**Background**

City water managers want floating litter taken out of slow rivers, canals and lock basins before it sinks or reaches the sea. They need a floating waste collector wheel: a moored raft with a wheel that lifts litter out of the water and delivers it to a container on the quay side. One attendant visits to empty it and clear weed.

**Goals**

- Gather litter from a strip of water at least 3.5 m wide.
- Keep hold of pieces larger than 10 mm in every direction.
- Lift up to 10 kg at a time, at least 7 times a minute.
- Deliver wet leaves and film to the container without help.
- Carry up to 50 kg of wet litter in the container, which must lift straight up and out.
- Carry one attendant of 100 kg.
- Run for 5 hours at full load on its own 24 V supply, drawing 200 W.

**Constraints**

- Fresh water at least 1.0 m deep, current up to 0.5 m/s, with silt, twigs and rain. The raft stays outdoors.
- At most 5.5 m long without its litter-gathering gear, and 2.55 m wide for road transport.
- At most 600 kg empty.
- Moored with three 12 mm ropes.
- Moving parts keep the crushing gaps of ISO 13854. A stop control is in reach wherever the attendant works. After a stop or a loss of supply the wheel must neither run back nor restart by itself.
- Five units a year, from a small steel fabrication shop. No moulds or dies are made for this product, and repairs use hand tools.

# The design

## What the wheel must overcome

The wheel moves against the current at its lowest point, so it meets the litter and lifts it on the upstream side.

- **Litter:** 98 N at a radius of 1.28 m is 126 N m. Two loaded scoops give at most 252 N m.
- **Water:** 0.7 m of a 0.91 m wide scoop is immersed. At 0.5 m/s plus its own 0.16 m/s, drag is ½ × 1000 × 1.2 × 0.64 × 0.66² = 167 N. At 0.93 m that is 156 N m.

Together this is 408 N m, or 69 W at 1.6 rpm. The current carries only ½ × 1000 × 0.64 × 0.5³ = 40 W through that area, and it pushes against the wheel's turn, so a motor must drive it.

## Choosing the layout

| Question | Chosen | Rejected | Why |
|---|---|---|---|
| Floats | 16 bought dock cubes, 95 kg with pins | 3 mm steel pontoons of equal volume | About 330 kg of steel brings the raft to 707 kg |
| Lifts | Five scoops at 1.6 rpm: 8 a minute | Four scoops | 6.5 a minute |
| Discharge | Fixed chute through the open near ring | Conveyor at the stern | A second drive in wet litter |
| Drive | Gear rim, 6:1 | Driven centre shaft | The shaft must stand still to carry the chute |
| Drive | Gear rim | Chain round the rim | A slack chain gathers weed and needs tensioning |

Two welded ladders of 100 × 60 × 2.5 tube hold the floats between their rails, and two cross beams join them. They leave a channel 1,160 mm wide. The container hangs in the gap between the near floats.

Two booms open to 4.3 m upstream. Guide boards take over at the channel and end about 25 mm from the scoops' sides.

## How deep it floats

Each cube has about 0.215 m² of waterplane. At 472 kg the raft draws 472 / (16 × 215) = 0.14 m. With attendant, full container and two loaded scoops (642 kg) it draws 0.19 m, just over half the cubes' height. The scoops then reach 0.76 m down.

## Getting litter off the scoop and down the chute

Each scoop is skewed 8°, far edge leading, so the catch slides toward the discharge side. An 80 mm lip at the root leans 45° toward the axle and holds the catch until it is over the chute.

The chute slopes 25°. It must clear the near rail, where it has 15 mm, and stay inside the sweep of the root lips, where it has about 45 mm. At 30° the wall tops would rise some 60 mm and leave under 20 mm.

Since tan 25° = 0.47, wet leaves can stick to paint, whose friction I put at 0.6 or more. UHMW-PE liners should bring it to 0.2–0.3. Slots let them grow with heat. The chute's lower end is a separate spout that folds back by hand, so the container lifts straight out.

## Scoops that survive a snag

The slip clutch limits wheel torque to 175 × 6 = 1,050 N m, or 820 N at a scoop's tip. If one arm takes it all, the moment beside the cross bar is 820 × 0.83 = 680 N m. The folded channel's modulus there is about 12,500 mm³, which gives 55 MPa in bending. For 3 mm beside the root rib the sieve's ledge is missing; about 7,000 mm³ remain there, and the stress is 97 MPa.

The sieves are 1.5 mm aluminium with 5 × 30 mm slots, about 2 kg each against 6 kg in steel. Screws hold all four edges, so that wind or wash from behind does not snap the dish through. I estimate that limit at 700 Pa, still to be tested.

## Three points of support

The gear side turns on one self-aligning 2207 bearing on a fixed axle. The open ring rests on two acetal rollers. Three points stay loaded when the raft twists. Eccentric bushes set the rollers, and a keeper stops the ring lifting.

With 4 kN on the bearing (teeth 2.3, snag 0.8, wheel 0.7, litter 0.2), 55 mm from the boss, the 45 mm axle sees 4,000 × 55 / 8,946 = 25 MPa.

## Drive, from motor to rim

| Stage | Value |
|---|---|
| Needed at the wheel | 408 N m |
| Rated: 0.5 N m × 308 × 0.7 × 6 × 0.93 | 600 N m |
| Current trip, 12 A | 900 N m; 162 at the reducer |
| Clutch slips | 175 N m |
| Reducer limit | 195 N m |

Speed is 3,000 / (308 × 6) = 1.6 rpm. At slip the tooth force is 175 / 0.08 = 2,190 N, about 60 MPa in the module 8 teeth. A spring-applied brake on the motor holds a loaded wheel when power goes.

## Pieces for five rafts a year

| Family | Material | Process and what it asks |
|---|---|---|
| Frame, pedestal, guards | S235 | Sawn, laser-cut, folded, welded, galvanised as one; vent holes, and a bath that takes 3.9 × 2.4 m |
| Ring, gear | S235, 8 and 10 mm | Laser-cut flat, galvanised |
| Scoop frames | S235 | Laser-cut, folded, welded in a jig, galvanised |
| Sieves | Aluminium 5052 | Punched, rolled |
| Hub | S355 | Turned, zinc-coated, bore masked |
| Axle, roller bushes | Stainless 304 | Turned |
| Pinion | Stainless 304 | Laser-cut |
| Rollers | Acetal | Turned |
| Chute, spout | Aluminium 5052, 2 mm | Laser-cut, folded, painted |
| Liners | UHMW-PE, 4 and 3 mm | Cut, bent hot |
| Guide boards | Aluminium 5052 | Laser-cut, one fold |
| Container | Aluminium 5052, 2 mm | Laser-cut, folded, corner seams welded |
| Control and switch cases | PA12 | Printed from powder, so no mould |
| Plank; packers | Pine; acacia | Sawn |

Gear motor, brake, clutch, bearing, battery, switches, floats, booms, straps and two prop jacks are bought.

## Stopping, and where the cables run

Stop buttons stand beside the container, behind the plank, on the control desk and halfway along each of the four rows of floats. Without those four, the nearest button would be over 1 m away on part of every row. Two channels pass through all seven. Either one cuts the motor and closes the brake, and only reset restores them.

The stop cable runs inside the outer rails and stern beam, through rubber grommets. Battery, controller and switches sit under the drive cover. An inductive sensor counts the gear's spokes, so no wire reaches the wheel.

## Building and servicing it

1. Weld and galvanise the frame; fit grommets, sensor and rollers.
2. Build the scoops, bolt them to gear and ring, lower the wheel and push the axle in from outside.
3. Fit the lined chute, container and spout.
4. Slide the bench-built drive into mesh, set the backlash, then fit electrics and cover.
5. Add jacks, booms, floats and plank; launch and moor.

A roller pulls out with its bush once its bolt is drawn. A hand lever releases the brake so the wheel can be turned. Hand tools do for the screwed parts; a screw puller for the pressed-in bearing has still to be worked out.

## Check against the brief

| Target | Verdict |
|---|---|
| Strip 3.5 m | Met: 4.3 m with the bank lines taut |
| Hold pieces over 10 mm | Met at the sieve, 5 mm slots, but not at the scoops' sides, where the 25 mm gaps need brush strips; bottles may roll past the chute, to be tested |
| 10 kg, 7 lifts a minute | Met: 600 N m against 408, 8 lifts |
| Leaves and film | To be tested; a single wet film may cling until the next load |
| Container 50 kg | Volume not shown; for litter of 400 kg/m³, up to the spout's lip it holds 0.756 × 0.396 × 0.425 = 0.127 m³, or 51 kg, where a bought 65-litre tub would take 26 kg. 400 is my guess, so weigh a tubful of wet litter first: below 393 the container must grow. Strength met: brim-full of litter as dense as water (1,390 N), its two 20 mm hangers see about 100 MPa, and one alone would see 200. Rods of 14 mm would see 290, over the steel's 235. It hangs 0.3 m deep in the water, where its drag is at most 18 N |
| Lifts straight out | Path clear, spout folded back; but full it weighs some 58 kg and has no lifting eyes in the model yet, which a hoist needs |
| Attendant 100 kg | Met on the plank: 8 MPa, against 18 for C18 pine. Not shown on the end floats past the rails: each lifts only 0.215 × 360 − 5.5 = 72 kg, so longer rails with straps must hold them up |
| 5 h at 24 V, 200 W | Met: 24 × 50 / 200 = 6 h |
| Depth 1.0 m | Met: 0.76 m |
| 5.5 × 2.55 m | Met: 4.91 × 2.49 m, with lugs and fender |
| 600 kg | To be weighed on the first raft: 472 kg budgeted, but the pieces may total about 540, which leaves 60 for the screens, longer rails, posts and all else still to be added |
| Three 12 mm ropes | Met: three welded eyes; even a wall of 4.3 × 0.76 m would draw only ½ × 1000 × 1.2 × 3.3 × 0.5² = 495 N, and 12 mm polyester rope breaks above 20 kN |
| ISO 13854 | Fingers not shown: 25 mm at sensor, cover and guide boards is the bare limit, so all three must move out by the welding tolerance, and be measured on the first raft. Hands missed: these gaps, 45 mm at the chute and 49 mm between spokes and A-frame are under 100 mm |
| Stop in reach | Missed for a standing attendant: along the middle of each row the nearest button is at most 1.0 m away, but all seven end 0.11 m above the deck, where ISO 13850 asks for 0.6 to 1.7 m. They must go on posts |
| No run-back, no restart | To be tested; the brake and the latched stop loop are there for it |
| Silt, twigs, rain | Not shown: motor and switches are IP65, but the rollers' wear in silt has to be tested |

The hand gaps keep the raft narrow, so the wheel must be stopped before weed is pulled off. Screens must keep hands out of them from wherever the attendant stands, and opening one to clear weed must break the stop loop. Nothing senses a full container, so heavy litter needs an attendant. That stays open: a level switch must be added to stop the wheel.

The model below still lacks the screens, brush strips, lifting eyes, longer rails, button posts, level switch and wider finger gaps; they must be in before any raft is released.

design.py (build123d, millimetres) builds the pieces and their assembly, and ends with product, the parts list, where each made piece names the folder of its shop programs. Its other words: bodies: what moves as one, the first standing still; joins: how the copies of a body hold; joints: a tree, each at 0 in the pose drawn; holds_by: the pair that keeps a setting, or hand, or load; stops: copies that meet at the end of a range; couples: gears, screws, belts and cables; cables: drawn only; order: each copy with the way it comes from, and how far; show: about six seconds of the product at work; stands: false if it is held, hung or bolted down; mounted: what a wall, door or bench holds; carries: the load of its use; yearly: how many are made in a year; spec: the ratings, loads, sizes and flows of such a product; drives: what moves each axis; tools: tool points with their payload; unit: two parts of one bought reducer or screw. Part 1 of 4:

FILE: design.py
"""Floating scoop-wheel litter collector: a raft of dock cubes with a five-scoop sieve wheel, a hub chute and two booms."""
import math

from build123d import *
from build123d.topology import SkipClean


def sin(degrees):
    return math.sin(math.radians(degrees))


def cos(degrees):
    return math.cos(math.radians(degrees))


def tan(degrees):
    return math.tan(math.radians(degrees))


def polar(radius, degrees):
    return radius * cos(degrees), radius * sin(degrees)


SIDES = (-1, 1)  # near and far, or stern and bow
UP = (Align.CENTER, Align.CENTER, Align.MIN)
DOWN = (Align.CENTER, Align.CENTER, Align.MAX)
CLEAR = {3: 3.4, 4: 4.5, 5: 5.5, 6: 6.6, 8: 9, 10: 11, 12: 13.5}  # ISO 273 clearance holes
PITCH = {3: 0.5, 4: 0.7, 5: 0.8, 6: 1, 8: 1.25, 10: 1.5, 12: 1.75}  # ISO 261 coarse threads
BEND_R = {2: 2, 2.5: 2.5, 3: 3, 4: 4, 6: 8, 10: 12}  # inside bend radius for each sheet thickness
THIN, SHEET, PLATE = 2, 3, 6

# ---- Frame: two ladders of EN 10219 tube under two beams
DECK = 908  # top of the rails, above the lowest scoop's tip
TUBE_H, TUBE_W, TUBE_R = 100, 60, 5
TUBE_WALL = 2.5
BOW, STERN = 1900, -1850
HALF_WIDTH, CHANNEL = 1200, 580
RAIL_L, RAIL_MID = BOW - STERN, (BOW + STERN) / 2
LADDER_Y, LADDER_W = (HALF_WIDTH + CHANNEL) / 2, HALF_WIDTH - CHANNEL
TIE_L = LADDER_W - 2 * TUBE_W
BAY = 425  # half the opening between the ties
VENT, VENT_IN = 12, 30  # galvanising vents in the ties
WELD_PLAY, WELD_SHIFT = 1, 0.45  # what is welded into a cut hole has play, and lies against one side of it
EYE_D, EYE_R, EYE_LAP, EYE_OUT, EYE_Y = 16, 30, 65, 15, 530  # round-bar staples for the mooring lines, with their legs under the beams
GROMMET_HOLE, GROMMET_BORE, GROMMET_D, GROMMET_BARB, GROMMET_LIP = 12, 8, 16, 13.4, 2  # the stop loop runs inside the outer rails and the stern beam
RAIL_HOLE_X, BEAM_HOLE_Y = 365, 140  # holes that take no cable drain the tubes
CROSSING_X, OUTER_Y = (RAIL_L - TUBE_H) / 2, HALF_WIDTH - TUBE_W / 2  # where a beam lies on an outer rail, a hole leads from one into the other

# ---- Dock cubes, lug pins and straps
CUBE, CUBE_GAP, CUBE_CORNER, CUBE_EDGE = 480, 6, 70, 18
CUBE_H, CUBE_WALL = 360, 5
CUBES_IN_ROW = 4
TREAD, TREAD_PITCH, TREAD_H, TREADS = 19, 26, 3, 15
CORNER_SLOPE, SIDE_PANEL, SIDE_PANEL_TOP, SIDE_PANEL_CORNER = (28, 45), (290, 150, 4), 30, 25
LABEL, LABEL_AT, MOULD_SEAM, MOULD_SEAM_X = (120, 70, 8), 80, 2, -80
LUG_R, LUG_T, LUG_HOLE = 50, 20, 44
PIN_D, PIN_HEAD_D, PIN_HEAD_H, PIN_NUT_D, PIN_NUT_H, PIN_L = 42, 90, 22, 72, 25, 72
PIN_BORE = 28
LUG_TOP = TUBE_H + PIN_HEAD_H  # below the deck: the rails lie on the pins' heads
ROW_START = BAY + TUBE_W
STRAP_W, STRAP_T = 25, 1.5
STRAP_X, LUG_STRAP_X = (-1730, 1780), ROW_START + CUBE  # a row has one strap round a cube, and one through the lugs at its first joint
JOINT_SHOULDER = [(176, -44), (140, -TREAD_H)]  # where a strap rides in the groove between two cubes
BUCKLE, TAIL_Y = (34, 110, 22), (CHANNEL + 25, HALF_WIDTH - 25)

# ---- Wheel; in a scoop x runs outward and z is the side that leads
AXIS_Z = DECK + 355
SCOOPS, POSE = 5, 35
WHEEL_Y = 515  # inner faces of ring and gear
RING_R, BORE_R, RING_T, GEAR_T = 485, 390, 8, 10
MODULE, GEAR_TEETH, PRESSURE = 8, 120, 20
PINION_TEETH, PINION_T, TOOTH_PLAY = 20, 15, 0.6
SPOKE_W, SPOKE_LEAD, WEB_R, WINDOW_FILLET = 85, 6, 135, 25
SKEW, SCOOP_LEAD = 8, 65  # the far edge of each scoop leads, so the catch slides toward the discharge side
BOLT_R, BOLT_SPREAD, SPARE_AT, SPARE_D = 430, 7, 41, 8
BAR, BAR_R = 50, 4
BAR_WALL = 2
BAR_X, BAR_Z = 425, -83
FOOT_R, FOOT_HALF, FOOT_AT = (394, 468), 10, {-1: -12, 1: 7}
SCOOP_Y, ROOT_X, TIP_X = 455, 450, 1280
ROOT_BACK, TIP_BACK, RIM_Z = -123, -63, 24
EAR, LEDGE, ARM_FLANGE = 12, 40, 20
ARM_T = 2.5
ARM_FLANGE_X = BAR_X - BAR / 2 + ARM_T  # the back flange runs on behind the cross bar, so that it passes its load on without a notch
LIP_X, LIP_H, LIP_ANGLE = 445, 80, 45  # the root lip holds the catch until it is over the chute, and has shed wet leaves before it passes the stern wall
DISH_R, DISH_ANGLE, DISH_EDGE_Z = 1900, 13, -8  # the sieve's underside, and its slope and height at the screws
DISH_Y, DISH_CENTRE = DISH_R * sin(DISH_ANGLE), DISH_EDGE_Z + DISH_R * cos(DISH_ANGLE)
SIEVE_L, SIEVE_W = 830, 890
SIEVE_T = 1.5
SLOT_L, SLOT_W, SLOT_PITCH, SLOTS, SLOT_BANDS = 30, 5, 12, 68, 10
SIEVE_LEDGE_W, SIEVE_LEDGE_L, LEDGE_BAYS = 25, 800, 5  # the sieve's plain root and tip edges are screwed to rolled ledges
SIEVE_LEDGE_X = (ROOT_X + THIN + SIEVE_LEDGE_W / 2, TIP_X - SIEVE_LEDGE_W / 2)
SLOT_ROW = (SIEVE_L - 2 * SIEVE_LEDGE_W) / SLOT_BANDS / 2
SIEVE_X = TIP_X - SIEVE_L - 0.5
STRIP_X, STRIP_FOOT, STRIP_LIFT = (ROOT_X + 5, TIP_X - 1), 18, 0.1
SIEVE_SCREW_X = [sum(STRIP_X) / 2 + 370 * k for k in (-1, 0, 1)]

# ---- Hub, axle and pedestal
BEARING_D, BEARING_OD, BEARING_W = 35, 72, 23  # 2207-2RS: it tilts 1.5 degrees, so the wheel stands on it and on two rollers without strain
BEARING_RACES = (46.8, 61)
SEAT_D = BEARING_D - 0.02  # g6: the inner ring stands still, and the axle slides in
HUB_SEAT_D = BEARING_OD - 0.02  # M7: the outer ring turns under the wheel's weight, and is pressed in
WELDED_SLIP = 0.3  # a bore that is welded round has more play
HUB_D, SPIGOT_D, FLANGE_D, FLANGE_T, HUB_PCD = 92, 90, 150, 12, 122
HUB_L, HUB_LIP, HUB_LIP_D, SPIGOT_L = 44, 5, 62, 12
CLIP_GROOVE, CLIP_T, CLIP_SLOT = 75, 2.5, 2.65  # DIN 472 72 x 2.5
HUB_Y = WHEEL_Y + SPIGOT_L - HUB_L
SHOULDER_Y = HUB_Y + HUB_L - HUB_LIP
BEARING_Y = SHOULDER_Y - BEARING_W
AXLE_D, SLEEVE_D, SLEEVE_L, BOSS_D, BOSS_L = 45, 46, 84, 80, 88
NOSE_D, NOSE_L, TENON_D, TENON_L = 32, 6, 40, 14  # the axle's lead-in, and the end that its flange is welded on
AXLE_FLANGE_D, AXLE_FLANGE_T, BOSS_PCD, BOSS_TAP, BOSS_DRILL = 92, 10, 63, 14, 20
BOSS_Y = CHANNEL + TUBE_W / 2 - BOSS_L / 2
AXLE_Y = (BEARING_Y - SLEEVE_L + 2, BOSS_Y + BOSS_L + TENON_L)
END_TAP, END_DRILL, END_WASHER_D, END_WASHER_T = 28, 36, 60, 10
PEDESTAL_FOOT, PEDESTAL_TOP_R, PEDESTAL_LAP, PEDESTAL_BAR = 300, 60, 50, 55
SENSOR_R, SENSOR_D, SENSOR_L, SENSOR_CAP, SENSOR_HOLE, SENSOR_NUT = 250, 30, 65, 12, 31, (36, 5)
FINGER_GAP = 25  # ISO 13854: the spokes pass the sensor, and the scoops the cover, with at least this room

# ---- Rollers under the near ring
ROLLER_D, ROLLER_W, ROLLER_BORE = 100, 38, 25
ROLLER_Z, RING_MID = DECK - 35, -WHEEL_Y - RING_T / 2
ROLLER_X = math.sqrt((RING_R + ROLLER_D / 2) ** 2 - (AXIS_Z - ROLLER_Z) ** 2)
ROLLER_ANGLE = math.degrees(math.atan2(ROLLER_X, AXIS_Z - ROLLER_Z))
STUB_D, STUB_HOLE, STUB_L, STUB_FLANGE = 24.7, 25, TUBE_W + SHEET + 2, 3  # the boss through the rail
ROLLER_PLATE = (110, 80)
BUSH_D, BUSH_BORE, JOURNAL_D, END_PLAY = 36, 13, 24.8, 0.5
ECCENTRIC, TOMMY_D = 3, 6  # turning the bush sets the roller against the ring
BUSH_COLLAR = CHANNEL - STUB_FLANGE + RING_MID - ROLLER_W / 2 - END_PLAY
BUSH_L = BUSH_COLLAR + ROLLER_W + 2 * END_PLAY
GUARD_GAP = 4  # between a guard and what turns past it
SADDLE_T, SADDLE_RIM, SADDLE_MOUTH, STAY_T, STAY_W = 12, 20, 60, 10, 50  # the guard that fills both nips of a roller
STAY_L = CHANNEL + RING_MID - SADDLE_T / 2
KEEPER_W, KEEPER_Y, KEEPER_Z, KEEPER_SCREW_X = 80, 10 - WHEEL_Y, DECK + 10, 22  # it reaches through the ring and keeps it on its rollers

# ---- Chute; its y runs up the slope from the outer edge of the near inner rail
SLOPE, CHUTE_Y, CHUTE_Z = 25, -CHANNEL - TUBE_W, DECK + 15
FLOOR_HALF, FLOOR_FROM, FLOOR_TO = 185, -145, 1095
WALL_FOLD, BACK_FOLD = 53, 45
WALL_LIP, WALL_KNEE, KNEE_AT, CORNER_H, BACK_H, BACK_HALF, BACK_SHOULDER = 140, 195, 850, 60, 160, 135, 220
SEAM_Y, SEAM_GAP = (18, 112), 1.5  # the seam between chute and spout, on the floor and at the top of the walls
PIVOT_Y, PIVOT_H, PIVOT_EAR_R, EAR_FOLD, EAR_W = 130, 148, 10, 158, 36  # the spout folds back on two ears
PIVOT_WASHER, PIVOT_PLAY = (6.4, 18, 1.6), 0.3  # bore, outside, thickness; the lock nuts leave play on each side of the ear
SPOUT_OPEN = 193.6  # folded back, it lies on the chute's walls
CHUTE_SCREW_X, CHUTE_SCREW_Y, CHUTE_SLOT = 55, (38, 1040), 8
REST_W, REST_LAP, REST_LEDGE = 160, 45, 55
CARRIER_Y, CARRIER_LEDGE, CARRIER_FOOT = BEARING_Y - SLEEVE_L + 10, 125, 45
CHUTE_LINER_T, SPOUT_LINER_T = 4, 3  # wet leaves stay on paint at this slope, so the catch slides on UHMW-PE, which steps down at the seam
LINER_FLANK, LINER_PLAY, LINER_Y = 90, 0.2, (SEAM_Y[0] + 1, FLOOR_TO - 6)  # the flanks end below where the folded spout lies
LINER_SCREW_X, LINER_SCREW_Y, LINER_PITCH, LINER_ROWS, SPOUT_SCREW_Y = 150, 60, 250, 5, (-120, -20)
LINER_SCREW, LINER_HOLE, LINER_SINK = (4, 16), 5, 9  # the countersinks take an ISO 10642 head flush
LINER_GROWTH, LINER_SLOT, LINER_WINDOW = (2, 12), 6, 15  # room for a liner to grow with heat, across and along; the width of the floor's slots, and of the windows for the chute's screws

# ---- Tub and its hangers
TUB_L, TUB_W, TUB_H, TUB_RIM, TUB_SEAM = 760, 400, 450, (9, 10), 1.5  # the rim turns outward and down, so that no cut edge meets the hands; the walls reach on into the corner seams
TUB_Y, TUB_Z = -900, DECK - 23  # the rim passes under the spout
DRAIN_D, DRAIN_PITCH, DRAINS = 8, 60, (9, 4)
HANGER_D, HANGER_R, HANGER_H, HANGER_Y = 20, 30, 430, 110  # two lie under the tub
STOP_UP, STOP_PLAY = 40, 3  # one more at each side stops it sliding: height above its floor, play

# ---- Drive
PINION_ANGLE = -21
CENTRES = MODULE * (GEAR_TEETH + PINION_TEETH) / 2
PINION_X, PINION_Z = CENTRES * cos(PINION_ANGLE), AXIS_Z + CENTRES * sin(PINION_ANGLE)
PINION_Y = WHEEL_Y + (GEAR_T - PINION_T) / 2
CLUTCH_D, CLUTCH_HUB_D, CLUTCH_L, CLUTCH_FLANGE, CLUTCH_RECESS, PINION_WASHER_D, PINION_WASHER_T = 88, 55, 59, 7.5, 8, 36, 6  # the pinion is gripped in a slip clutch
LINING_T, CLUTCH_PLATE, CLUTCH_SPRING, CLUTCH_NUT, CLUTCH_PLAY = 3, 4, 4.5, (70, 9), 0.3
CLUTCH_Y = PINION_Y - LINING_T - CLUTCH_FLANGE
REDUCER_Y, REDUCER_D, REDUCER_L, REDUCER_RATIO = 568, 105, 160, 308
PILOT_D, PILOT_H, REDUCER_PCD, SHAFT_D, SHAFT_L, SHAFT_STEP_D, SUN_D = 70, 5, 85, 25, 50, 32, 20
KEY_W, KEY_H, KEY_L, KEY_SUNK, KEYWAY = 8, 7, 40, 4, 3.3  # DIN 6885 for a 25 mm shaft
MOTOR_D, MOTOR_L, ARMATURE_D, TERMINAL_BOX, TERMINAL_AT = 80, 170, 52, (50, 30, 60), 270
BRAKE_D, BRAKE_L, BRAKE_PCD, BRAKE_BORE, BRAKE_DISC, BRAKE_HUB = 62, 29, 48, 8, 5, 14
STIRRUP_AT, STIRRUP_W, LEVER_FROM, LEVER_L, LEVER_KNOB, LEVER_SLOT = 21, 10, 50, 80, 25, (40, 10)  # the brake's hand release
BASE_X, BASE_Y, BASE_T = (444, 696), (496, 1196), 10
BASE_TOP = DECK + BASE_T
MOUNT_W, MOUNT_T, MOUNT_FOOT, MOUNT_SET = 150, 10, 100, 4
MOUNT_SCREWS = [(PINION_X + x, REDUCER_Y + y) for x in (-61, 61) for y in (55, 95)]
GEAR_R = MODULE * (GEAR_TEETH / 2 + 1)
GUARD_X, GUARD_Y, GUARD_TOP = 619, (WHEEL_Y - 5, WHEEL_Y + GEAR_T + 3), DECK + 244  # the box round the pinion
GUARD_R, GUARD_FLOOR, GUARD_FLOOR_R = FOOT_R[1] + GUARD_GAP, -32, 630  # it passes the bars' feet, and its floor points at the axle
CHEEK_X, CHEEK_LOW, CHEEK_R = 398, DECK + 75, 445  # the far side of that box passes the wheel's screws
TROUGH_R, TROUGH_MOUTH, TROUGH_Y = GEAR_R + GUARD_GAP, -90, (GUARD_Y[0] - THIN, GUARD_Y[1] + THIN)  # the teeth rise to that box in a trough, which they enter below the frame
TROUGH_END = GUARD_FLOOR - math.degrees(math.asin((SHEET + BEND_R[SHEET]) / TROUGH_R))
TROUGH_STAY, TROUGH_STAY_AT = (CHANNEL - TROUGH_Y[0], 6, 25), -60
COVER_X, COVER_Y, COVER_TOP = (440, 700), (492, HALF_WIDTH), DECK + 255
COVER_GAP_R, COVER_STERN_Y = 505, TROUGH_Y[1] + 1  # the cover is cut back round the gear
LEAD_D, LEAD_Y, DESK_LEAD_D, DESK_LEAD_Y, LOOP_D = 5, 550, 8, 830, 6  # the cables of sensor, control desk and stop loop
LEAD_NOTCH, LEAD_NOTCH_R, TRIM_T, TRIM_LAP = (20, 14), 6, 1.2, 5  # two pass under the cover, in notches lined with rubber
CLEAT_X, CLEAT_W, CLEAT_BAND, CLEAT_REACH = 460, 12, 1.3, 12  # the clips that grip them
TAB_L, TAB_W, TAB_HOLE = 60, 28, 8
TABS = [(COVER_X[0] - 18, 760), (COVER_X[0] - 18, BASE_Y[1] - TAB_L / 2), (COVER_X[1] + 18, 1060)]

# ---- Electrics under the cover
BATTERY, BATTERY_AT, POLE_X, POLE_H, STUD_H = (229, 138, 208), (570, 1008), 85, 4, 13
LUG_EYE_T, POLE_CAP_D, POLE_CAP_WALL = 1, 22, 2
ROD_Y, ROD_L, CLAMP_W = BATTERY[1] / 2 + 8, 235, 30
CASE, CASE_AT, CASE_WALL, CASE_R, CASE_EAR = (104, 170, 56), (635, 790), 3, 8, 32
CASE_RIM, LID_T, LID_LUG, LID_SCREW_OUT, LID_SCREW_PITCH = (8.5, 6), 6, (10, 16), 2.5, 70
GASKET_T, GASKET_W, GASKET_IN, GASKET_SUNK = 4, 4, 2, 2.7  # closed-cell foam, squeezed by a third
GLAND_X, GLAND_Z, GLAND_D, GLAND_H, GLAND_THREAD = 28, 20, 16, 23, 12
CASE_GLANDS = [(-GLAND_X, -1), (GLAND_X, -1), (-GLAND_X, 1), (GLAND_X / 2, 1)]  # motor, sensor, supply, control desk
SWITCH_CASE, SWITCH_CASE_Z, SWITCH_GLANDS = (150, 160, 55), DECK + 104, [(side * 37, -1) for side in SIDES]  # battery, supply
BOARD, BOARD_HOLES, BOARD_SCREW_HOLE, BOARD_Z = (84, 116, 1.6), (76, 108), 3.2, 11
PANEL_Y, PANEL_SCREW_X, PANEL_SCREW_IN, PANEL_PLAY = 1150, 105, 10, 0.5  # the panel is set back, so that roof and rail shield its knobs
PANEL_MID = sum(COVER_X) / 2
SWITCH_D, HOLDER_D, FUSE_D, FUSE_L, FUSE_SEAT = 22, 16, 6.3, 32, 28
NOTCH_W, NOTCH_TO, HOLDER_FLAT = 3.2, 13, 7  # the key notch of IEC 60947-5-1, and the flat on the fuse holder
FUSE_AT, ISOLATOR_AT, SOCKET_AT = [(PANEL_MID + SWITCH_GLANDS[k][0], SWITCH_CASE_Z + z) for k, z in ((0, 33), (0, -37), (1, -37))]
BLOCK, BLOCK_DOWN = (10, 38, 34), 13  # a contact block, with a terminal at each end

# ---- Stop stations beside the tub, behind the plank and on each row of floats, and the control desk beside the cover; all face upward
STATION, STATION_H, STATION_SPLIT, STATION_ENTRY, STATION_FIX_IN, STATION_PAD = 80, 60, 34, 18, 15, (92, 80)
STATION_POST_D, STATION_SUNK, STATION_INSERT = 7, 3.5, 10  # the lid's screws
STATIONS_AT = [(-BAY - TUBE_W / 2, -900, DECK + PLATE), (STERN - STATION_PAD[0] / 2, 0, DECK + 2 * PLATE)]
ROW_STATION, ROW_STATION_IN, ROW_HOLE = 1475, 16, 87  # a row's station stands on the outer rail: from the rail's middle, in from its centre line, and on to the cable hole at each end
TUB_HOLE_X = RAIL_MID + BAY + TUBE_W / 2  # the tub station's cable enters the near rail at the end of the tie
DESK_L, DESK_AT, DESK_PITCH, DESK_EAR = 180, (RAIL_MID + RAIL_HOLE_X, 970), 50, 20  # reset, selector and stop; it stands on two ears of the drive base

# ---- Stern gear, booms and lashings
PLANK, PLANK_X = (240, 1400, 30), -1550
PLANK_CLEAT, PLANK_SCREW, PLANK_SCREW_X, PLANK_PILOT = (150, 30, 10), (6, 35), 50, (4.2, 26)  # the plank is screwed from below to a cleat on each inner rail
PLANK_SCREW_Y = CHANNEL - PLANK_CLEAT[1] / 2
JACK, JACK_R, JACK_WALL, JACK_Y, JACK_TOP, JACK_L = 60, 6, 3, 385, DECK + 305, 450
JACK_X = STERN + TUBE_H + JACK / 2
LEG_L, LEG_OUT, JACK_FOOT, JACK_LEAD, JACK_TRAVEL = 440, 106, 130, 4, (-100, 200)  # in and out from where it stands
CRANK_R, CRANK_TAIL, CRANK_RISE, CRANK_ANGLES, GRIP_D, GRIP_L = 115, 45, 55, (125, 85), 30, 80
PACKER, PACKER_LOW = (45, 200, 145), DECK - 30
U_BOLT_Y, U_BOLT_L, U_BOLT_R, U_BOLT_Z = 39, 230, 15, (DECK - 6, DECK + TUBE_W + 6)
FENDER_D, FENDER_L, FENDER_AT, FENDER_LEAN = 90, 290, (-1335, -HALF_WIDTH - 45, DECK - 14), 50
FENDER_EYE, FENDER_EYE_T, FENDER_HOLE, LANYARD_D = 36, 16, 14, 6
POST_X, POST_W, POST_T, POST_L, POST_TOP, POST_BOLT_Z = 1480, 60, 10, 320, DECK - 10, (DECK - 305, DECK - 185)
GUIDE_L, GUIDE_H, GUIDE_ANGLE = 400, 200, 11  # boards that lead the litter on from the booms to the scoops
BOOM_H, BOOM_T, BOOM_END_L, BOOM_END_TOP, BOOM_BATTENS = 450, 28, 130, DECK - 85, 6
BEAD_D, BEAD_T, BEAD_AT, BEAD_IN = 14, 4, 15, 20  # the fabric ends in a bead that the connector holds
BOOM_X, BOOM_Y = POST_X + 90, CHANNEL - POST_T - PLATE / 2
NEAR_BOOM = [(2000, -540, 95), (2380, -555, 115), (2505, -690, 115), (2640, -1010, 90), (2805, -1300, 45), (3105, -1650, 30), (3480, -2020, 30)]  # x, y, depth under the deck
FAR_BOOM = [(2000, 540, 110), (2400, 555, 110), (2610, 650, 80), (2810, 870, 45), (3470, 1470, 15), (4100, 1950, 15), (4600, 2290, 10)]
STICK, STICK_L, STICK_AT, STICK_TURN = 20, 640, (1440, -720), 3
BATTEN, BATTEN_AT, BATTEN_TURN = (40, 650, 30), (1415, 880), 9
LASHING_Y = -646  # a turn of rope round the bow beam

WHEEL_TURN = 360 / SCOOPS


# ================================================================ features that many pieces share
def fold(face, a, b, angle, thickness):
    """A bend on the edge a-b of a sheet whose metal lies to its left. Gives the flange's plane: origin in the middle, y outward."""
    p, q, up, radius = face.from_local_coords(a), face.from_local_coords(b), face.z_dir, BEND_R[thickness]
    along = (q - p).normalized()
    hinge = Axis(p + up * (thickness + radius), -along) if angle > 0 else Axis(p - up * radius, along)
    add(Solid.revolve(Face(Wire.make_polygon([p, q, q + up * thickness, p + up * thickness])), abs(angle), hinge))
    origin = hinge.position + ((p + q) / 2 - hinge.position).rotate(Axis((0, 0, 0), hinge.direction), abs(angle))
    return Plane(origin, -along, up.rotate(Axis((0, 0, 0), hinge.direction), abs(angle)))


def tube(w, h, wall, radius, length):
    """A rectangular tube along x."""
    with BuildPart() as part:
        with BuildSketch(Plane.YZ):
            RectangleRounded(w, h, radius)
            RectangleRounded(w - 2 * wall, h - 2 * wall, radius - wall, mode=Mode.SUBTRACT)
        extrude(amount=length / 2, both=True)
    return part.part


def turned(*profile):
    """A body of revolution about z, from (diameter, z) corners."""
    with BuildPart() as part:
        with BuildSketch(Plane.XZ):
            Polygon(*[(d / 2, z) for d, z in profile], align=None)
        revolve(axis=Axis.Z)
    return part.part


def sleeve(outside, bore, length, edge=0.5):
    o, b = outside - 2 * edge, bore + 2 * edge
    return turned((b, 0), (o, 0), (outside, edge), (outside, length - edge), (o, length), (b, length), (bore, length - edge), (bore, edge))


def tapped(d, thread, depth):
    """A blind tapped hole with its drill point, from z = 0 upward."""
    core = round(d - PITCH[d], 1)
    return turned((0, 0), (d, 0), (d, thread), (core, thread), (core, depth), (0, depth + core / 2 / tan(59)))


def spur_outline(teeth):
    """Involute teeth, each flank two arcs; a tooth points along x."""
    pitch = MODULE * teeth / 2
    base, root, tip = pitch * cos(PRESSURE), pitch - 1.25 * MODULE, pitch + MODULE
    involute = lambda r: math.degrees(math.tan(math.acos(base / r)) - math.acos(base / r))
    half = lambda r: 90 / teeth - math.degrees(TOOTH_PLAY / 2 / pitch) + involute(pitch) - involute(max(r, base))
    low = max(root, base)
    radii = [low, (low + pitch) / 2, pitch, (pitch + tip) / 2, tip]
    edges = []
    for k in range(teeth):
        mid = 360 * k / teeth
        for side in SIDES:
            flank = [polar(r, mid + side * half(r)) for r in radii]
            edges += [Edge.make_three_point_arc(*flank[:3]), Edge.make_three_point_arc(*flank[2:])]
            if low > root:
                edges.append(Edge.make_line(polar(root, mid + side * half(low)), flank[0]))
        edges.append(Edge.make_line(polar(tip, mid - half(tip)), polar(tip, mid + half(tip))))
        edges.append(Edge.make_line(polar(root, mid + half(low)), polar(root, mid + 360 / teeth - half(low))))
    return Face(Wire(edges))


def hexagon(flats, z, height):
    with BuildPart() as part:
        with BuildSketch(Plane.XY.offset(z)):
            RegularPolygon(flats / 2, 6, major_radius=False)
        extrude(amount=height)
        edge, corner = 0.06 * flats, 1.2 * flats
        add(turned((0, z), (0.98 * flats, z), (corner, z + edge), (corner, z + height - edge), (0.98 * flats, z + height), (0, z + height)), mode=Mode.INTERSECT)
    return part.part


# ================================================================ frame
def make_rail():
    with BuildPart() as rail:
        add(tube(TUBE_W, TUBE_H, TUBE_WALL, TUBE_R, RAIL_L))
        with BuildSketch(Plane.XZ):
            with Locations((RAIL_HOLE_X, 0)):
                Circle(GROMMET_HOLE / 2)
        extrude(amount=TUBE_W, mode=Mode.SUBTRACT)
        with Locations((-CROSSING_X, 0), (CROSSING_X, 0), (TUB_HOLE_X, 0), *[(end * ROW_STATION + side * ROW_HOLE, -ROW_STATION_IN) for end in SIDES for side in SIDES]):
            Cylinder(GROMMET_HOLE / 2, TUBE_H, align=UP, mode=Mode.SUBTRACT)
    return rail.part


STUB_HOLES = [(side * (ROLLER_X - ECCENTRIC * cos(ROLLER_ANGLE)) - RAIL_MID, ROLLER_Z - ECCENTRIC * sin(ROLLER_ANGLE) - DECK + TUBE_H / 2) for side in SIDES]


def make_roller_rail():
    with BuildPart() as rail:
        add(tube(TUBE_W, TUBE_H, TUBE_WALL, TUBE_R, RAIL_L))
        with BuildSketch(Plane.XZ):
            with Locations(*STUB_HOLES):
                Circle(STUB_HOLE / 2)
        extrude(amount=TUBE_W, both=True, mode=Mode.SUBTRACT)
    return rail.part


def make_roller_boss():
    """Welded through both walls of the rail; the origin is on the flange's free face."""
    end = STUB_FLANGE + STUB_L
    with BuildPart() as boss:
        add(turned((0, 0), (BUSH_D, 0), (BUSH_D, STUB_FLANGE), (STUB_D, STUB_FLANGE), (STUB_D, end - 1), (STUB_D - 2, end), (0, end)))
        Cylinder(BUSH_BORE / 2, end, align=UP, mode=Mode.SUBTRACT)
    return boss.part


def make_roller_plate():
    """It doubles the rail's outer wall round a roller boss."""
    with BuildPart() as plate:
        with BuildSketch():
            RectangleRounded(*ROLLER_PLATE, 5)
            with Locations((0, STUB_HOLES[0][1])):
                Circle(STUB_HOLE / 2, mode=Mode.SUBTRACT)
        extrude(amount=SHEET)
    return plate.part


def make_tie():
    with BuildPart() as tie:
        add(tube(TUBE_W, TUBE_H, TUBE_WALL, TUBE_R, TIE_L))
        with GridLocations(TIE_L - 2 * VENT_IN, 0, 2, 1):
            Cylinder(VENT / 2, TUBE_H, align=DOWN, mode=Mode.SUBTRACT)
    return tie.part


def make_beam():
    with BuildPart() as beam:
        add(tube(TUBE_H, TUBE_W, TUBE_WALL, TUBE_R, 2 * HALF_WIDTH))
        with BuildSketch(Plane.XZ):
            with GridLocations(2 * BEAM_HOLE_Y, 0, 2, 1):
                Circle(GROMMET_HOLE / 2)
        extrude(amount=-TUBE_H, mode=Mode.SUBTRACT)
        with GridLocations(2 * OUTER_Y, 0, 2, 1):
            Cylinder(GROMMET_HOLE / 2, TUBE_W, align=DOWN, mode=Mode.SUBTRACT)
    return beam.part


def push_in_grommet(grip):
    """The origin is under its flange."""
    inner = -grip - GROMMET_LIP
    with BuildPart() as grommet:
        add(turned((GROMMET_BORE, inner), (GROMMET_HOLE - 1, inner), (GROMMET_BARB, -grip - 0.5), (GROMMET_BARB, -grip), (GROMMET_HOLE, -grip), (GROMMET_HOLE, 0), (GROMMET_D, 0),
                   (GROMMET_D, GROMMET_LIP), (GROMMET_BORE, GROMMET_LIP)))
    return grommet.part


def make_grommet():
    return push_in_grommet(TUBE_WALL)


def make_corner_grommet():
    """It lines the walls of beam and rail, and is pushed in through the beam's open end."""
    return push_in_grommet(2 * TUBE_WALL)


def make_mooring_eye():
    """It lies flat, so a line that leads off sideways pulls in its plane; the origin is under the beam's outer face."""
    with BuildPart() as eye:
        with BuildLine():
            Line((-EYE_LAP, -EYE_R), (EYE_OUT, -EYE_R))
            CenterArc((EYE_OUT, 0), EYE_R, -90, 180)
            Line((EYE_OUT, EYE_R), (-EYE_LAP, EYE_R))
        with BuildSketch(Plane.YZ.offset(-EYE_LAP)):
            with Locations((-EYE_R, 0)):
                Circle(EYE_D / 2)
        sweep()
    return eye.part


def make_pedestal_plate():
    """An A-frame; the origin is on the axle."""
    deck = DECK - AXIS_Z
    lean = math.degrees(math.atan2(PEDESTAL_FOOT, -deck) + math.asin(PEDESTAL_TOP_R / math.hypot(PEDESTAL_FOOT, deck)))
    shoulder = polar(PEDESTAL_TOP_R, lean)
    post, sill = PEDESTAL_BAR / 2 + 5, deck + PEDESTAL_BAR / 2
    toe = PEDESTAL_FOOT - PEDESTAL_BAR / cos(lean) - (sill - deck) * tan(lean)
    with BuildPart() as plate:
        with BuildSketch():
            with BuildLine():
                Polyline(shoulder, (PEDESTAL_FOOT, deck), (PEDESTAL_FOOT, deck - PEDESTAL_LAP), (-PEDESTAL_FOOT, deck - PEDESTAL_LAP), (-PEDESTAL_FOOT, deck), (-shoulder[0], shoulder[1]))
                ThreePointArc((-shoulder[0], shoulder[1]), (0, PEDESTAL_TOP_R), shoulder)
            make_face()
            with Locations((0, WELD_SHIFT)):
                Circle((BOSS_D + WELD_PLAY) / 2, mode=Mode.SUBTRACT)
            with Locations((0, -SENSOR_R)):
                Circle(SENSOR_HOLE / 2, mode=Mode.SUBTRACT)
        extrude(amount=PLATE)
        with BuildSketch() as windows:
            Polygon((post, sill), (toe, sill), (post, sill + (toe - post) / tan(lean)), align=None)
            fillet(windows.vertices(), 8)
            mirror(about=Plane.YZ)
        extrude(amount=PLATE, mode=Mode.SUBTRACT)
    return plate.part


AXLE_BOSS = (BOSS_D, AXLE_D + WELDED_SLIP, BOSS_L)
BOSS_SCREWS = [polar(BOSS_PCD / 2, a) for a in (45, 135, 225, 315)]


def make_axle_boss():
    with BuildPart() as boss:
        add(sleeve(*AXLE_BOSS))
        with Locations(*[Location((x, y, BOSS_L), (180, 0, 0)) for x, y in BOSS_SCREWS]):
            add(tapped(8, BOSS_TAP, BOSS_DRILL), mode=Mode.SUBTRACT)
    return boss.part


def station_corners(length, inset):
    return [(x * (STATION / 2 - inset), y * (length / 2 - inset)) for x in SIDES for y in SIDES]


STATION_SCREWS = station_corners(STATION, STATION_FIX_IN)
CLIP_SCREWS = [(CLEAT_X, y - CLEAT_REACH) for y in (LEAD_Y, DESK_LEAD_Y)]
BASE_HOLES = [*[(*at, 8) for at in MOUNT_SCREWS], *[(*at, 6) for at in TABS + CLIP_SCREWS],
              *[(DESK_AT[0] + x, DESK_AT[1] + y, 4) for x, y in station_corners(DESK_L, STATION_FIX_IN)],
              *[(BATTERY_AT[0], BATTERY_AT[1] + side * ROD_Y, 6) for side in SIDES],
              *[(CASE_AT[0], CASE_AT[1] + side * (CASE[1] / 2 + CASE_EAR), 6) for side in SIDES],
              *[(PANEL_MID + side * PANEL_SCREW_X, BASE_Y[1] - PANEL_SCREW_IN, 6) for side in SIDES]]


def make_drive_base():
    with BuildPart() as base:
        with BuildSketch() as outline:
            with Locations((BASE_X[0], BASE_Y[0])):
                Rectangle(BASE_X[1] - BASE_X[0], BASE_Y[1] - BASE_Y[0], align=Align.MIN)
            with Locations(*TABS):  # ears for the cover
                Rectangle(2 * TAB_W, TAB_L)
            with Locations((DESK_AT[0] - STATION / 2, DESK_AT[1])), GridLocations(0, DESK_L - 2 * STATION_FIX_IN, 1, 2):  # ears for the control desk
                Rectangle(2 * STATION, DESK_EAR, align=(Align.MIN, Align.CENTER))
            fillet(outline.vertices(), 5)
            with Locations((PINION_X, 810)):  # drains under the motor, the control case and the battery
                RectangleRounded(100, 220, 20, mode=Mode.SUBTRACT)
            with Locations(CASE_AT):
                RectangleRounded(70, 140, 20, mode=Mode.SUBTRACT)
            with Locations(BATTERY_AT):
                RectangleRounded(180, 100, 20, mode=Mode.SUBTRACT)
            for x, y, d in BASE_HOLES:
                with Locations((x, y)):
                    Circle(d / 2, mode=Mode.SUBTRACT)
        extrude(amount=BASE_T)
    return base.part


def make_nip_guard():
    """The near side, floor, bow wall and top of a box round the pinion; the gear's rim runs through it."""
    wall, bend = Plane.XZ.offset(-GUARD_Y[0]), SHEET + BEND_R[SHEET]
    inner, mouth, toe = [(r * cos(GUARD_FLOOR), AXIS_Z + r * sin(GUARD_FLOOR)) for r in (BORE_R, GEAR_R + GUARD_GAP, GUARD_FLOOR_R)]
    eave = math.sqrt((GEAR_R + GUARD_GAP) ** 2 - (AXIS_Z - GUARD_TOP - bend) ** 2)
    with BuildPart() as guard:
        with BuildSketch(wall):
            Polygon(inner, toe, (toe[0] + 2 * bend, BASE_TOP), (GUARD_X, BASE_TOP), (GUARD_X, GUARD_TOP), (inner[0], GUARD_TOP), align=None)
            with Locations((0, AXIS_Z)):
                Circle(GUARD_R, mode=Mode.SUBTRACT)
            with Locations((PINION_X, PINION_Z)):
                Circle(CLUTCH_D / 2 + MOUNT_SET + 1, mode=Mode.SUBTRACT)
        extrude(amount=SHEET)
        for a, b in ((mouth, toe), ((GUARD_X, BASE_TOP), (GUARD_X, GUARD_TOP - SHEET)), ((GUARD_X - SHEET, GUARD_TOP), (eave, GUARD_TOP))):
            flange = fold(wall, a, b, -90, SHEET)
            with BuildSketch(flange):
                Rectangle(math.dist(a, b), GUARD_Y[1] - flange.origin.Y, align=(Align.CENTER, Align.MIN))
            extrude(amount=SHEET)
    return guard.part


def make_guard_skirt():
    """Welded between the guard's floor and the base, so that no hand gets under the floor into the cover."""
    toe = polar(GUARD_FLOOR_R, GUARD_FLOOR)[0]
    with BuildPart() as skirt:
        with BuildSketch():
            Polygon((BASE_X[0], BASE_TOP), (toe, BASE_TOP), *[(x, AXIS_Z + x * tan(GUARD_FLOOR)) for x in (toe, BASE_X[0])], align=None)
        extrude(amount=SHEET)
    return skirt.part


def make_nip_cheek():
    """Welded to the cover's stern wall; it closes the far side of the mesh."""
    with BuildPart() as cheek:
        with BuildSketch() as outline:
            with Locations((CHEEK_X, CHEEK_LOW)):
                Rectangle(COVER_X[0] - CHEEK_X, COVER_TOP - THIN - BEND_R[THIN] - CHEEK_LOW, align=Align.MIN)
            fillet(outline.vertices().group_by(Axis.X)[0].sort_by(Axis.Y)[0], 8)
            with Locations((0, AXIS_Z)):
                Circle(CHEEK_R, mode=Mode.SUBTRACT)
        extrude(amount=SHEET)
    return cheek.part


def make_trough_wall():
    """One stands on each side of the gear's teeth; the origin is on the axle."""
    with BuildPart() as wall:
        with BuildSketch():
            Circle(TROUGH_R)
            Circle(GUARD_R, mode=Mode.SUBTRACT)
            Polygon((0, 0), *[polar(2 * TROUGH_R, end) for end in (TROUGH_MOUTH, GUARD_FLOOR)], align=None, mode=Mode.INTERSECT)
        extrude(amount=THIN)
    return wall.part


def make_trough_floor():
    """A strip rolled round the tips of the teeth; it drains at its mouth."""
    with BuildPart() as floor:
        with BuildSketch():
            Circle(TROUGH_R + THIN)
            Circle(TROUGH_R, mode=Mode.SUBTRACT)
            Polygon((0, 0), *[polar(2 * TROUGH_R, end) for end in (TROUGH_MOUTH, TROUGH_END)], align=None, mode=Mode.INTERSECT)
        extrude(amount=TROUGH_Y[1] - TROUGH_Y[0])
    return floor.part


def make_trough_stay():
    with BuildPart() as stay:
        Box(*TROUGH_STAY)
    return stay.part


def make_roller_guard():
    """A saddle in the ring's plane that fills the wedges between ring and roller; y points at the axle."""
    inside = ROLLER_D / 2 + GUARD_GAP
    with BuildPart() as guard:
        with BuildSketch():
            Circle(inside + SADDLE_RIM)
            Rectangle(2 * (inside + SADDLE_RIM), ROLLER_D, align=(Align.CENTER, Align.MIN))
            Circle(inside, mode=Mode.SUBTRACT)
            Rectangle(SADDLE_MOUTH, ROLLER_D, align=(Align.CENTER, Align.MIN), mode=Mode.SUBTRACT)
            with Locations((0, RING_R + ROLLER_D / 2)):
                Circle(RING_R + GUARD_GAP, mode=Mode.SUBTRACT)
        extrude(amount=SADDLE_T)
    return guard.part


def make_guard_stay():
    with BuildPart() as stay:
        Box(STAY_L, STAY_T, STAY_W)
    return stay.part


def make_station_pad():
    with BuildPart() as pad:
        with BuildSketch():
            RectangleRounded(*STATION_PAD, 5)
            with Locations(*STATION_SCREWS):
                Circle(2, mode=Mode.SUBTRACT)
        extrude(amount=PLATE)
    return pad.part


def make_boom_post():
    with BuildPart() as post:
        Box(POST_L, POST_T, POST_W)
        with BuildSketch(Plane.XZ):
            with Locations(*[(z - POST_TOP + POST_L / 2, 0) for z in POST_BOLT_Z]):
                Circle(CLEAR[10] / 2)
        extrude(amount=POST_T, both=True, mode=Mode.SUBTRACT)
    return post.part


HANGER_X = BAY - HANGER_D / 2


def make_tub_hanger():
    with BuildPart() as hanger:
        with BuildLine(Plane.XZ):
            FilletPolyline((-HANGER_X, HANGER_H), (-HANGER_X, 0), (HANGER_X, 0), (HANGER_X, HANGER_H), radius=HANGER_R)
        with BuildSketch(Plane.XY.offset(HANGER_H)):
            with Locations((-HANGER_X, 0)):
                Circle(HANGER_D / 2)
        sweep()
    return hanger.part


# ================================================================ floats
def make_dock_cube():
    """The origin is in the middle of the tread. Bow lugs lie above stern lugs, so that neighbours interlock."""
    side = CUBE - CUBE_GAP
    with BuildPart() as cube:
        with BuildSketch(Plane.XY.offset(-TREAD_H)) as plan:
            Rectangle(side, side)
            chamfer(plan.vertices(), CUBE_CORNER)
            fillet(plan.vertices(), 30)
        extrude(amount=TREAD_H - CUBE_H)
        fillet(cube.edges().group_by(Axis.Z)[0] + cube.edges().group_by(Axis.Z)[-1], CUBE_EDGE)
        for corner in (45, -45, 135, -135):
            with BuildSketch(Plane.XZ.rotated((0, 0, corner))):  # the top slopes down to each corner
                with Locations(((side - CUBE_CORNER) / math.sqrt(2), 0)):
                    Polygon((-CORNER_SLOPE[0], 0), (0, -CORNER_SLOPE[1]), (CUBE_EDGE, -CORNER_SLOPE[1]), (CUBE_EDGE, 0), align=None)
            extrude(amount=side / 2, both=True, mode=Mode.SUBTRACT)
            with BuildSketch(Plane.XY.offset(-LUG_TOP - LUG_T * (abs(corner) > 90))):
                with Locations(Location(polar(CUBE / math.sqrt(2), corner), corner + 180)):
                    Circle(LUG_R)
                    Rectangle(1.5 * LUG_R, 2 * LUG_R, align=(Align.MIN, Align.CENTER))
                    Circle(LUG_HOLE / 2, mode=Mode.SUBTRACT)
            extrude(amount=-LUG_T)
        with PolarLocations(side / math.sqrt(2) - CUBE_CORNER / math.sqrt(2) + 14, 4, 45):  # corner dimples
            with Locations((0, 0, -65)):
                Sphere(26, mode=Mode.SUBTRACT)
        for face in (Plane.XZ.offset(side / 2), Plane.XZ.offset(-side / 2)):  # sunk panels with label recesses
            with BuildSketch(face) as panel:
                with Locations((0, -SIDE_PANEL_TOP)):
                    Rectangle(*SIDE_PANEL[:2], align=(Align.CENTER, Align.MAX))
                chamfer(panel.vertices().group_by(Axis.Y)[-1], SIDE_PANEL_CORNER)
            extrude(amount=SIDE_PANEL[2], both=True, mode=Mode.SUBTRACT)
            with BuildSketch(face):
                with Locations((0, -LABEL_AT)):
                    RectangleRounded(*LABEL[:2], 4)
            extrude(amount=LABEL[2], both=True, mode=Mode.SUBTRACT)
            with BuildSketch(face):  # mould seam
                with Locations((MOULD_SEAM_X, -SIDE_PANEL_TOP)):
                    Rectangle(MOULD_SEAM, CUBE_H, align=(Align.CENTER, Align.MAX))
            extrude(amount=SIDE_PANEL[2] + 1, both=True, mode=Mode.SUBTRACT)
        with BuildSketch(Plane.YZ.offset(side / 2)):  # sunk vent plug
            with Locations((0, -150)):
                Circle(32)
                RegularPolygon(18, 6, mode=Mode.SUBTRACT)
        extrude(amount=-3, mode=Mode.SUBTRACT)
        with BuildSketch(Plane.XY.offset(-TREAD_H - CUBE_WALL)) as room:
            Rectangle(side - 2 * CUBE_WALL, side - 2 * (CUBE_WALL + LABEL[2]))
            chamfer(room.vertices(), CUBE_CORNER + CORNER_SLOPE[0])
        hollow = extrude(amount=TREAD_H + 2 * CUBE_WALL - CUBE_H, mode=Mode.PRIVATE)
        add(hollow.solid().chamfer(CUBE_EDGE / 2, None, hollow.edges().filter_by(Plane.XY)), mode=Mode.SUBTRACT)
        grid = [(i - (TREADS - 1) / 2) * TREAD_PITCH for i in range(TREADS)]
        with Locations(*[(x, y) for x in grid for y in grid if abs(x) + abs(y) < side - CUBE_CORNER - 3 * CUBE_EDGE]):
            Box(TREAD, TREAD, TREAD_H, align=DOWN)
        Box(3 * TREAD_PITCH, 3 * TREAD_PITCH, TREAD_H + 2, align=DOWN, mode=Mode.SUBTRACT)  # sunk field in the middle
    return cube.part


def make_lug_pin():
    with BuildPart() as pin:
        add(turned((0, -PIN_L), (PIN_D - 6, -PIN_L), (PIN_D, 3 - PIN_L), (PIN_D, 0), (PIN_HEAD_D, 0), (PIN_HEAD_D, PIN_HEAD_H - 3), (PIN_HEAD_D - 6, PIN_HEAD_H), (0, PIN_HEAD_H)))
        Cylinder(PIN_BORE / 2, 2 * PIN_L, mode=Mode.SUBTRACT)
    return pin.part


def make_lug_nut():
    with BuildPart() as nut:
        add(sleeve(PIN_NUT_D, PIN_D, PIN_NUT_H, 1))
        with PolarLocations(PIN_NUT_D / 2 + 2, 8):  # finger grooves
            Cylinder(7, PIN_NUT_H, align=UP, mode=Mode.SUBTRACT)
    return nut.part


def webbing(half):
    """A closed loop over both rails of a ladder; half is its way on from under one of them."""
    half = [(LADDER_W / 2, 0), (LADDER_W / 2, -TUBE_H), *half]
    with BuildPart() as strap:
        with BuildSketch(Plane.YZ, mode=Mode.PRIVATE) as inside:
            Polygon(*half[::-1], *[(-y, z) for y, z in half], align=None)
            fillet(inside.vertices().group_by(Axis.Y)[-1], TUBE_R)
        with BuildSketch(Plane.YZ):
            add(offset(inside.sketch_local, STRAP_T, mode=Mode.PRIVATE))
            add(inside.sketch_local, mode=Mode.SUBTRACT)
        extrude(amount=STRAP_W / 2, both=True)
    return strap.part


def make_strap():
    """It runs under the flat of a cube."""
    return webbing([((CUBE - CUBE_GAP) / 2, -CUBE_H)])


def make_lug_strap():
    """On each side it runs under the lugs and up through their pin, so it binds rail and lugs together and cannot slide; it comes back along the joint."""
    pin, nut, end = CUBE / 2, -LUG_TOP - 2 * LUG_T, -LUG_TOP - PIN_L
    reach = math.sqrt(PIN_BORE**2 - STRAP_W**2) / 2
    return webbing([(pin + LUG_R, nut), (pin + PIN_NUT_D / 2, nut - PIN_NUT_H), (pin + PIN_D / 2, end), (pin + reach, end), (pin - reach + STRAP_T, -TUBE_H), *JOINT_SHOULDER])


def make_strap_ratchet():
    w, length, h = BUCKLE
    with BuildPart() as ratchet:
        with BuildSketch(Plane.YZ) as cheek:
            Polygon((-length / 2, 0), (length / 2, 0), (length / 2, h / 2), (0, h), (-length / 4, h), (-length / 2, h / 2), align=None)
            fillet(cheek.vertices(), 4)
        extrude(amount=w / 2, both=True)
        with Locations((0, 0, 2)):
            Box(STRAP_W + 2, length, h, align=UP, mode=Mode.SUBTRACT)
        with Locations((0, -length / 8, h / 2), (0, length / 2 - 8, h / 3)):  # drum and handle
            Cylinder(4, w - 2, rotation=(0, 90, 0))
    return ratchet.part


# ================================================================ wheel
def wheel_holes(middle):
    return [polar(BOLT_R, WHEEL_TURN * k + middle + side * BOLT_SPREAD) for k in range(SCOOPS) for side in SIDES]

def make_ring():
    with BuildPart() as ring:
        with BuildSketch():
            Circle(RING_R)
            Circle(BORE_R, mode=Mode.SUBTRACT)
            with Locations(*wheel_holes(FOOT_AT[-1])):
                Circle(CLEAR[10] / 2, mode=Mode.SUBTRACT)
            with Locations(*wheel_holes(SPARE_AT)):
                Circle(SPARE_D / 2, mode=Mode.SUBTRACT)
        extrude(amount=RING_T)
    return ring.part


HUB_SCREWS = [polar(HUB_PCD / 2, SPOKE_LEAD + WHEEL_TURN * k) for k in range(SCOOPS)]


def make_gear():
    with BuildPart() as gear:
        with BuildSketch():
            add(spur_outline(GEAR_TEETH))
        extrude(amount=GEAR_T)
        with BuildSketch() as windows:
            Circle(BORE_R)
            Circle(WEB_R, mode=Mode.SUBTRACT)
            with PolarLocations(0, SCOOPS, SPOKE_LEAD):
                Rectangle(RING_R, SPOKE_W, align=(Align.MIN, Align.CENTER), mode=Mode.SUBTRACT)
            fillet(windows.vertices(), WINDOW_FILLET)
            Circle(SPIGOT_D / 2 + 0.25)
            with Locations(*wheel_holes(FOOT_AT[1]), *HUB_SCREWS):
                Circle(CLEAR[10] / 2)
        extrude(amount=GEAR_T, mode=Mode.SUBTRACT)
    return gear.part


BAR_L = 2 * (WHEEL_Y - PLATE) / cos(SKEW)


def make_cross_bar():
    with BuildPart() as bar:
        add(tube(BAR, BAR, BAR_WALL, BAR_R, BAR_L + BAR))
        Box(2 * (WHEEL_Y - PLATE), 2 * BAR, BAR_L, rotation=(0, SKEW, 0), mode=Mode.INTERSECT)  # mitred ends
    return bar.part


def make_bar_foot():
    with BuildPart() as foot:
        with BuildSketch() as outline:
            Circle(FOOT_R[1])
            Circle(FOOT_R[0], mode=Mode.SUBTRACT)
            Polygon((0, 0), *[polar(2 * RING_R, side * FOOT_HALF) for side in SIDES], align=None, mode=Mode.INTERSECT)
            fillet(outline.vertices(), 12)
            with Locations(*[polar(BOLT_R, side * BOLT_SPREAD) for side in SIDES]):
                Circle(CLEAR[10] / 2, mode=Mode.SUBTRACT)
            with Locations((BOLT_R, 0)):  # galvanising vent
                Circle(VENT, mode=Mode.SUBTRACT)
        extrude(amount=PLATE)
    return foot.part


LEDGE_X = (ROOT_X + 5, TIP_X)


def make_far_arm():
    """A tapered channel with a ledge for the sieve, and an ear round the cross bar that closes the root lip's end."""
    outer = ARM_T + BEND_R[ARM_T]
    edge = DISH_EDGE_Z + ((SCOOP_Y - outer - DISH_Y) * sin(DISH_ANGLE) - outer) / cos(DISH_ANGLE)
    heel, ear = BAR_X - BAR / 2 - EAR, BAR_Z + BAR / 2 + LIP_H * sin(LIP_ANGLE) + 2 * THIN
    root, *flanged, tip = [(x, ROOT_BACK + outer + (TIP_BACK - ROOT_BACK) * (x - ROOT_X) / (TIP_X - ROOT_X)) for x in (heel, ARM_FLANGE_X, STRIP_X[1], TIP_X)]
    web = Plane.XZ.offset(-SCOOP_Y)
    with BuildPart() as arm:
        with BuildSketch(web) as outline:
            Polygon(root, tip, (TIP_X, edge), (ROOT_X, edge), (ROOT_X, RIM_Z), (BAR_X, RIM_Z), (heel, ear), align=None)
            fillet(outline.vertices().group_by(Axis.X)[0].sort_by(Axis.Y)[0], EAR)
            with Locations((BAR_X - WELD_SHIFT, BAR_Z + WELD_SHIFT)):
                RectangleRounded(BAR + WELD_PLAY, BAR + WELD_PLAY, BAR_R, mode=Mode.SUBTRACT)
        extrude(amount=ARM_T)
        ledge = fold(web, (LEDGE_X[1], edge), (LEDGE_X[0], edge), 90 + DISH_ANGLE, ARM_T)
        with BuildSketch(ledge):
            Rectangle(LEDGE_X[1] - LEDGE_X[0], LEDGE, align=(Align.CENTER, Align.MIN))
            with Locations(*[tuple(ledge.to_local_coords(Vector(x, DISH_Y, DISH_EDGE_Z)))[:2] for x in SIEVE_SCREW_X]):
                Circle(CLEAR[6] / 2, mode=Mode.SUBTRACT)
        extrude(amount=ARM_T)
        with BuildSketch(fold(web, *flanged, 90, ARM_T)):
            Rectangle(math.dist(*flanged), ARM_FLANGE, align=(Align.CENTER, Align.MIN))
        extrude(amount=ARM_T)
    return arm.part


def make_near_arm():
    with BuildPart() as arm:
        add(make_far_arm())
        mirror(about=Plane.XZ, mode=Mode.REPLACE)
    return arm.part


def make_root_rib():
    back = ROOT_BACK + ARM_T + BEND_R[ARM_T]  # clear of the arms' bends
    with BuildPart() as rib:
        with BuildSketch():
            with Locations((0, back)):
                Rectangle(2 * (SCOOP_Y - ARM_T), -back, align=(Align.CENTER, Align.MIN))
            with Locations((0, DISH_CENTRE)):
                Circle(DISH_R, mode=Mode.SUBTRACT)
        extrude(amount=THIN)
    return rib.part


def make_root_lip():
    """It stands on the cross bar, between the arms, and leans toward the axle."""
    with BuildPart() as lip:
        with BuildSketch():
            Rectangle(LIP_H, 2 * (SCOOP_Y - ARM_T), align=(Align.MAX, Align.CENTER))
        extrude(amount=THIN)
    return lip.part


def make_tip_rib():
    with BuildPart() as rib:
        with BuildSketch():
            with Locations((0, DISH_CENTRE)):
                Circle(math.hypot(SCOOP_Y, DISH_CENTRE - TIP_BACK))
                Circle(math.hypot(SCOOP_Y, DISH_CENTRE - RIM_Z), mode=Mode.SUBTRACT)
            Rectangle(2 * SCOOP_Y, DISH_R, mode=Mode.INTERSECT)
        extrude(amount=SHEET)
    return rib.part


DISH_MID = DISH_R - SIEVE_T / 2
SIEVE_SCREW_ARC = DISH_MID * math.radians(DISH_ANGLE)
LEDGE_SCREW_ARCS = [SIEVE_SCREW_ARC * (2 * k / LEDGE_BAYS - 1) for k in range(1, LEDGE_BAYS)]


def on_dish(x, arc):
    """A place on the sieve's underside, so far along the curve from its middle."""
    angle = math.degrees(arc / DISH_MID)
    return Location((x, DISH_R * sin(angle), DISH_CENTRE - DISH_R * cos(angle)), (angle, 0, 0))


def dished_strip(x, width, length, thickness):
    """A strip along the curve, from x outward; with a negative thickness it lies under the sieve."""
    with BuildPart() as strip:
        with BuildSketch(Plane(on_dish(x, -length / 2) * Rot(90, 0, 0))):
            with Locations((0, min(thickness, 0))):
                Rectangle(width, abs(thickness), align=Align.MIN)
        revolve(axis=Axis((0, 0, DISH_CENTRE), (1, 0, 0)), revolution_arc=math.degrees(length / DISH_MID))
    return strip.part


def make_sieve_ledge():
    """One is welded to the root rib and one to the tip rib. Held on all four edges, the sieve keeps its dish under wind or wash from behind."""
    with BuildPart() as ledge:
        add(dished_strip(-SIEVE_LEDGE_W / 2, SIEVE_LEDGE_W, SIEVE_LEDGE_L, -THIN))
        with Locations(*[on_dish(0, arc) for arc in LEDGE_SCREW_ARCS]):
            Cylinder(CLEAR[6] / 2, 4 * THIN, mode=Mode.SUBTRACT)
    return ledge.part


SIEVE_HOLES = [*[(x, side * SIEVE_SCREW_ARC) for x in SIEVE_SCREW_X for side in SIDES], *[(x, arc) for x in SIEVE_LEDGE_X for arc in LEDGE_SCREW_ARCS]]


def make_sieve():
    """A dished sheet, in bands of two staggered rows of slots between two plain edges."""
    field = SIEVE_X + SIEVE_LEDGE_W
    with BuildPart() as band:
        add(dished_strip(field, 2 * SLOT_ROW, SIEVE_W, SIEVE_T))
        with Locations(*[on_dish(field + SLOT_ROW * (row + 0.5), (k - (SLOTS - 1 - row) / 2) * SLOT_PITCH) for row in (0, 1) for k in range(SLOTS - row)]):
            Box(SLOT_L, SLOT_W, 4 * SIEVE_T, mode=Mode.SUBTRACT)
    screws = [on_dish(*at) * Pos(0, 0, -SIEVE_T) * Solid.make_cylinder(CLEAR[6] / 2, 3 * SIEVE_T) for at in SIEVE_HOLES]
    root, tip = [dished_strip(x, SIEVE_LEDGE_W, SIEVE_W, SIEVE_T).solid() for x in (SIEVE_X, SIEVE_X + SIEVE_L - SIEVE_LEDGE_W)]
    with SkipClean(), BuildPart() as sieve:
        bands = [Pos(2 * SLOT_ROW * k, 0, 0) * band.part.solid() for k in range(SLOT_BANDS)]
        add(root.cut(*screws).fuse(*[other.cut(*screws) for other in (*bands, tip)], glue=True), clean=False)
    return sieve.part


def make_edge_strip():
    """An angle that clamps the sieve's edge and stands up as its rim; the origin is on the line of the screws."""
    outer, turn = THIN + BEND_R[THIN], 90 - DISH_ANGLE
    seat = on_dish(0, SIEVE_SCREW_ARC) * Pos(0, 0, SIEVE_T + STRIP_LIFT)
    heel = (SCOOP_Y - outer - seat.position.Y + outer * sin(DISH_ANGLE)) / cos(DISH_ANGLE)
    with BuildPart() as strip:
        with BuildSketch():
            with Locations((STRIP_X[0], -STRIP_FOOT)):
                Rectangle(STRIP_X[1] - STRIP_X[0], STRIP_FOOT + heel, align=Align.MIN)
            with Locations(*[(x, 0) for x in SIEVE_SCREW_X]):
                Circle(CLEAR[6] / 2, mode=Mode.SUBTRACT)
        extrude(amount=THIN)
        rim = fold(Plane.XY, (STRIP_X[1], heel), (STRIP_X[0], heel), turn, THIN)
        with BuildSketch(rim):
            Rectangle(STRIP_X[1] - STRIP_X[0], RIM_Z - (seat * Pos(rim.origin)).position.Z, align=(Align.CENTER, Align.MIN))
        extrude(amount=THIN)
    return strip.part


# ================================================================ hub, axle and rollers
HUB_FLANGE_Z = (HUB_L - SPIGOT_L - FLANGE_T, HUB_L - SPIGOT_L)
CLIP_Z = BEARING_Y - HUB_Y


def make_hub():
    low, high = HUB_FLANGE_Z
    with BuildPart() as hub:
        add(turned((HUB_SEAT_D + 2, 0), (HUB_D - 2, 0), (HUB_D, 1), (HUB_D, low), (FLANGE_D - 2, low), (FLANGE_D, low + 1), (FLANGE_D, high), (SPIGOT_D, high), (SPIGOT_D, HUB_L - 1),
                   (SPIGOT_D - 2, HUB_L), (HUB_LIP_D, HUB_L), (HUB_LIP_D, HUB_L - HUB_LIP), (HUB_SEAT_D, HUB_L - HUB_LIP), (HUB_SEAT_D, 1)))
        with Locations((0, 0, CLIP_Z)):
            Cylinder(CLIP_GROOVE / 2, CLIP_SLOT, align=DOWN, mode=Mode.SUBTRACT)
        with Locations(*[(x, -y, low) for x, y in HUB_SCREWS]):
            Cylinder(5, FLANGE_T, align=UP, mode=Mode.SUBTRACT)
    return hub.part


AXLE_L, AXLE_SEAT = AXLE_Y[1] - AXLE_Y[0], SHOULDER_Y - AXLE_Y[0]


def make_axle():
    """The bearing is drawn against its shoulder; its flange is screwed to the boss."""
    tenon = AXLE_L - TENON_L
    with BuildPart() as axle:
        add(turned((0, 0), (NOSE_D, 0), (SEAT_D, NOSE_L), (SEAT_D, AXLE_SEAT), (AXLE_D - 1, AXLE_SEAT), (AXLE_D, AXLE_SEAT + 0.5), (AXLE_D, tenon), (TENON_D, tenon), (TENON_D, AXLE_L - 1),
                   (TENON_D - 2, AXLE_L), (0, AXLE_L)))
        add(tapped(12, END_TAP, END_DRILL), mode=Mode.SUBTRACT)
    return axle.part
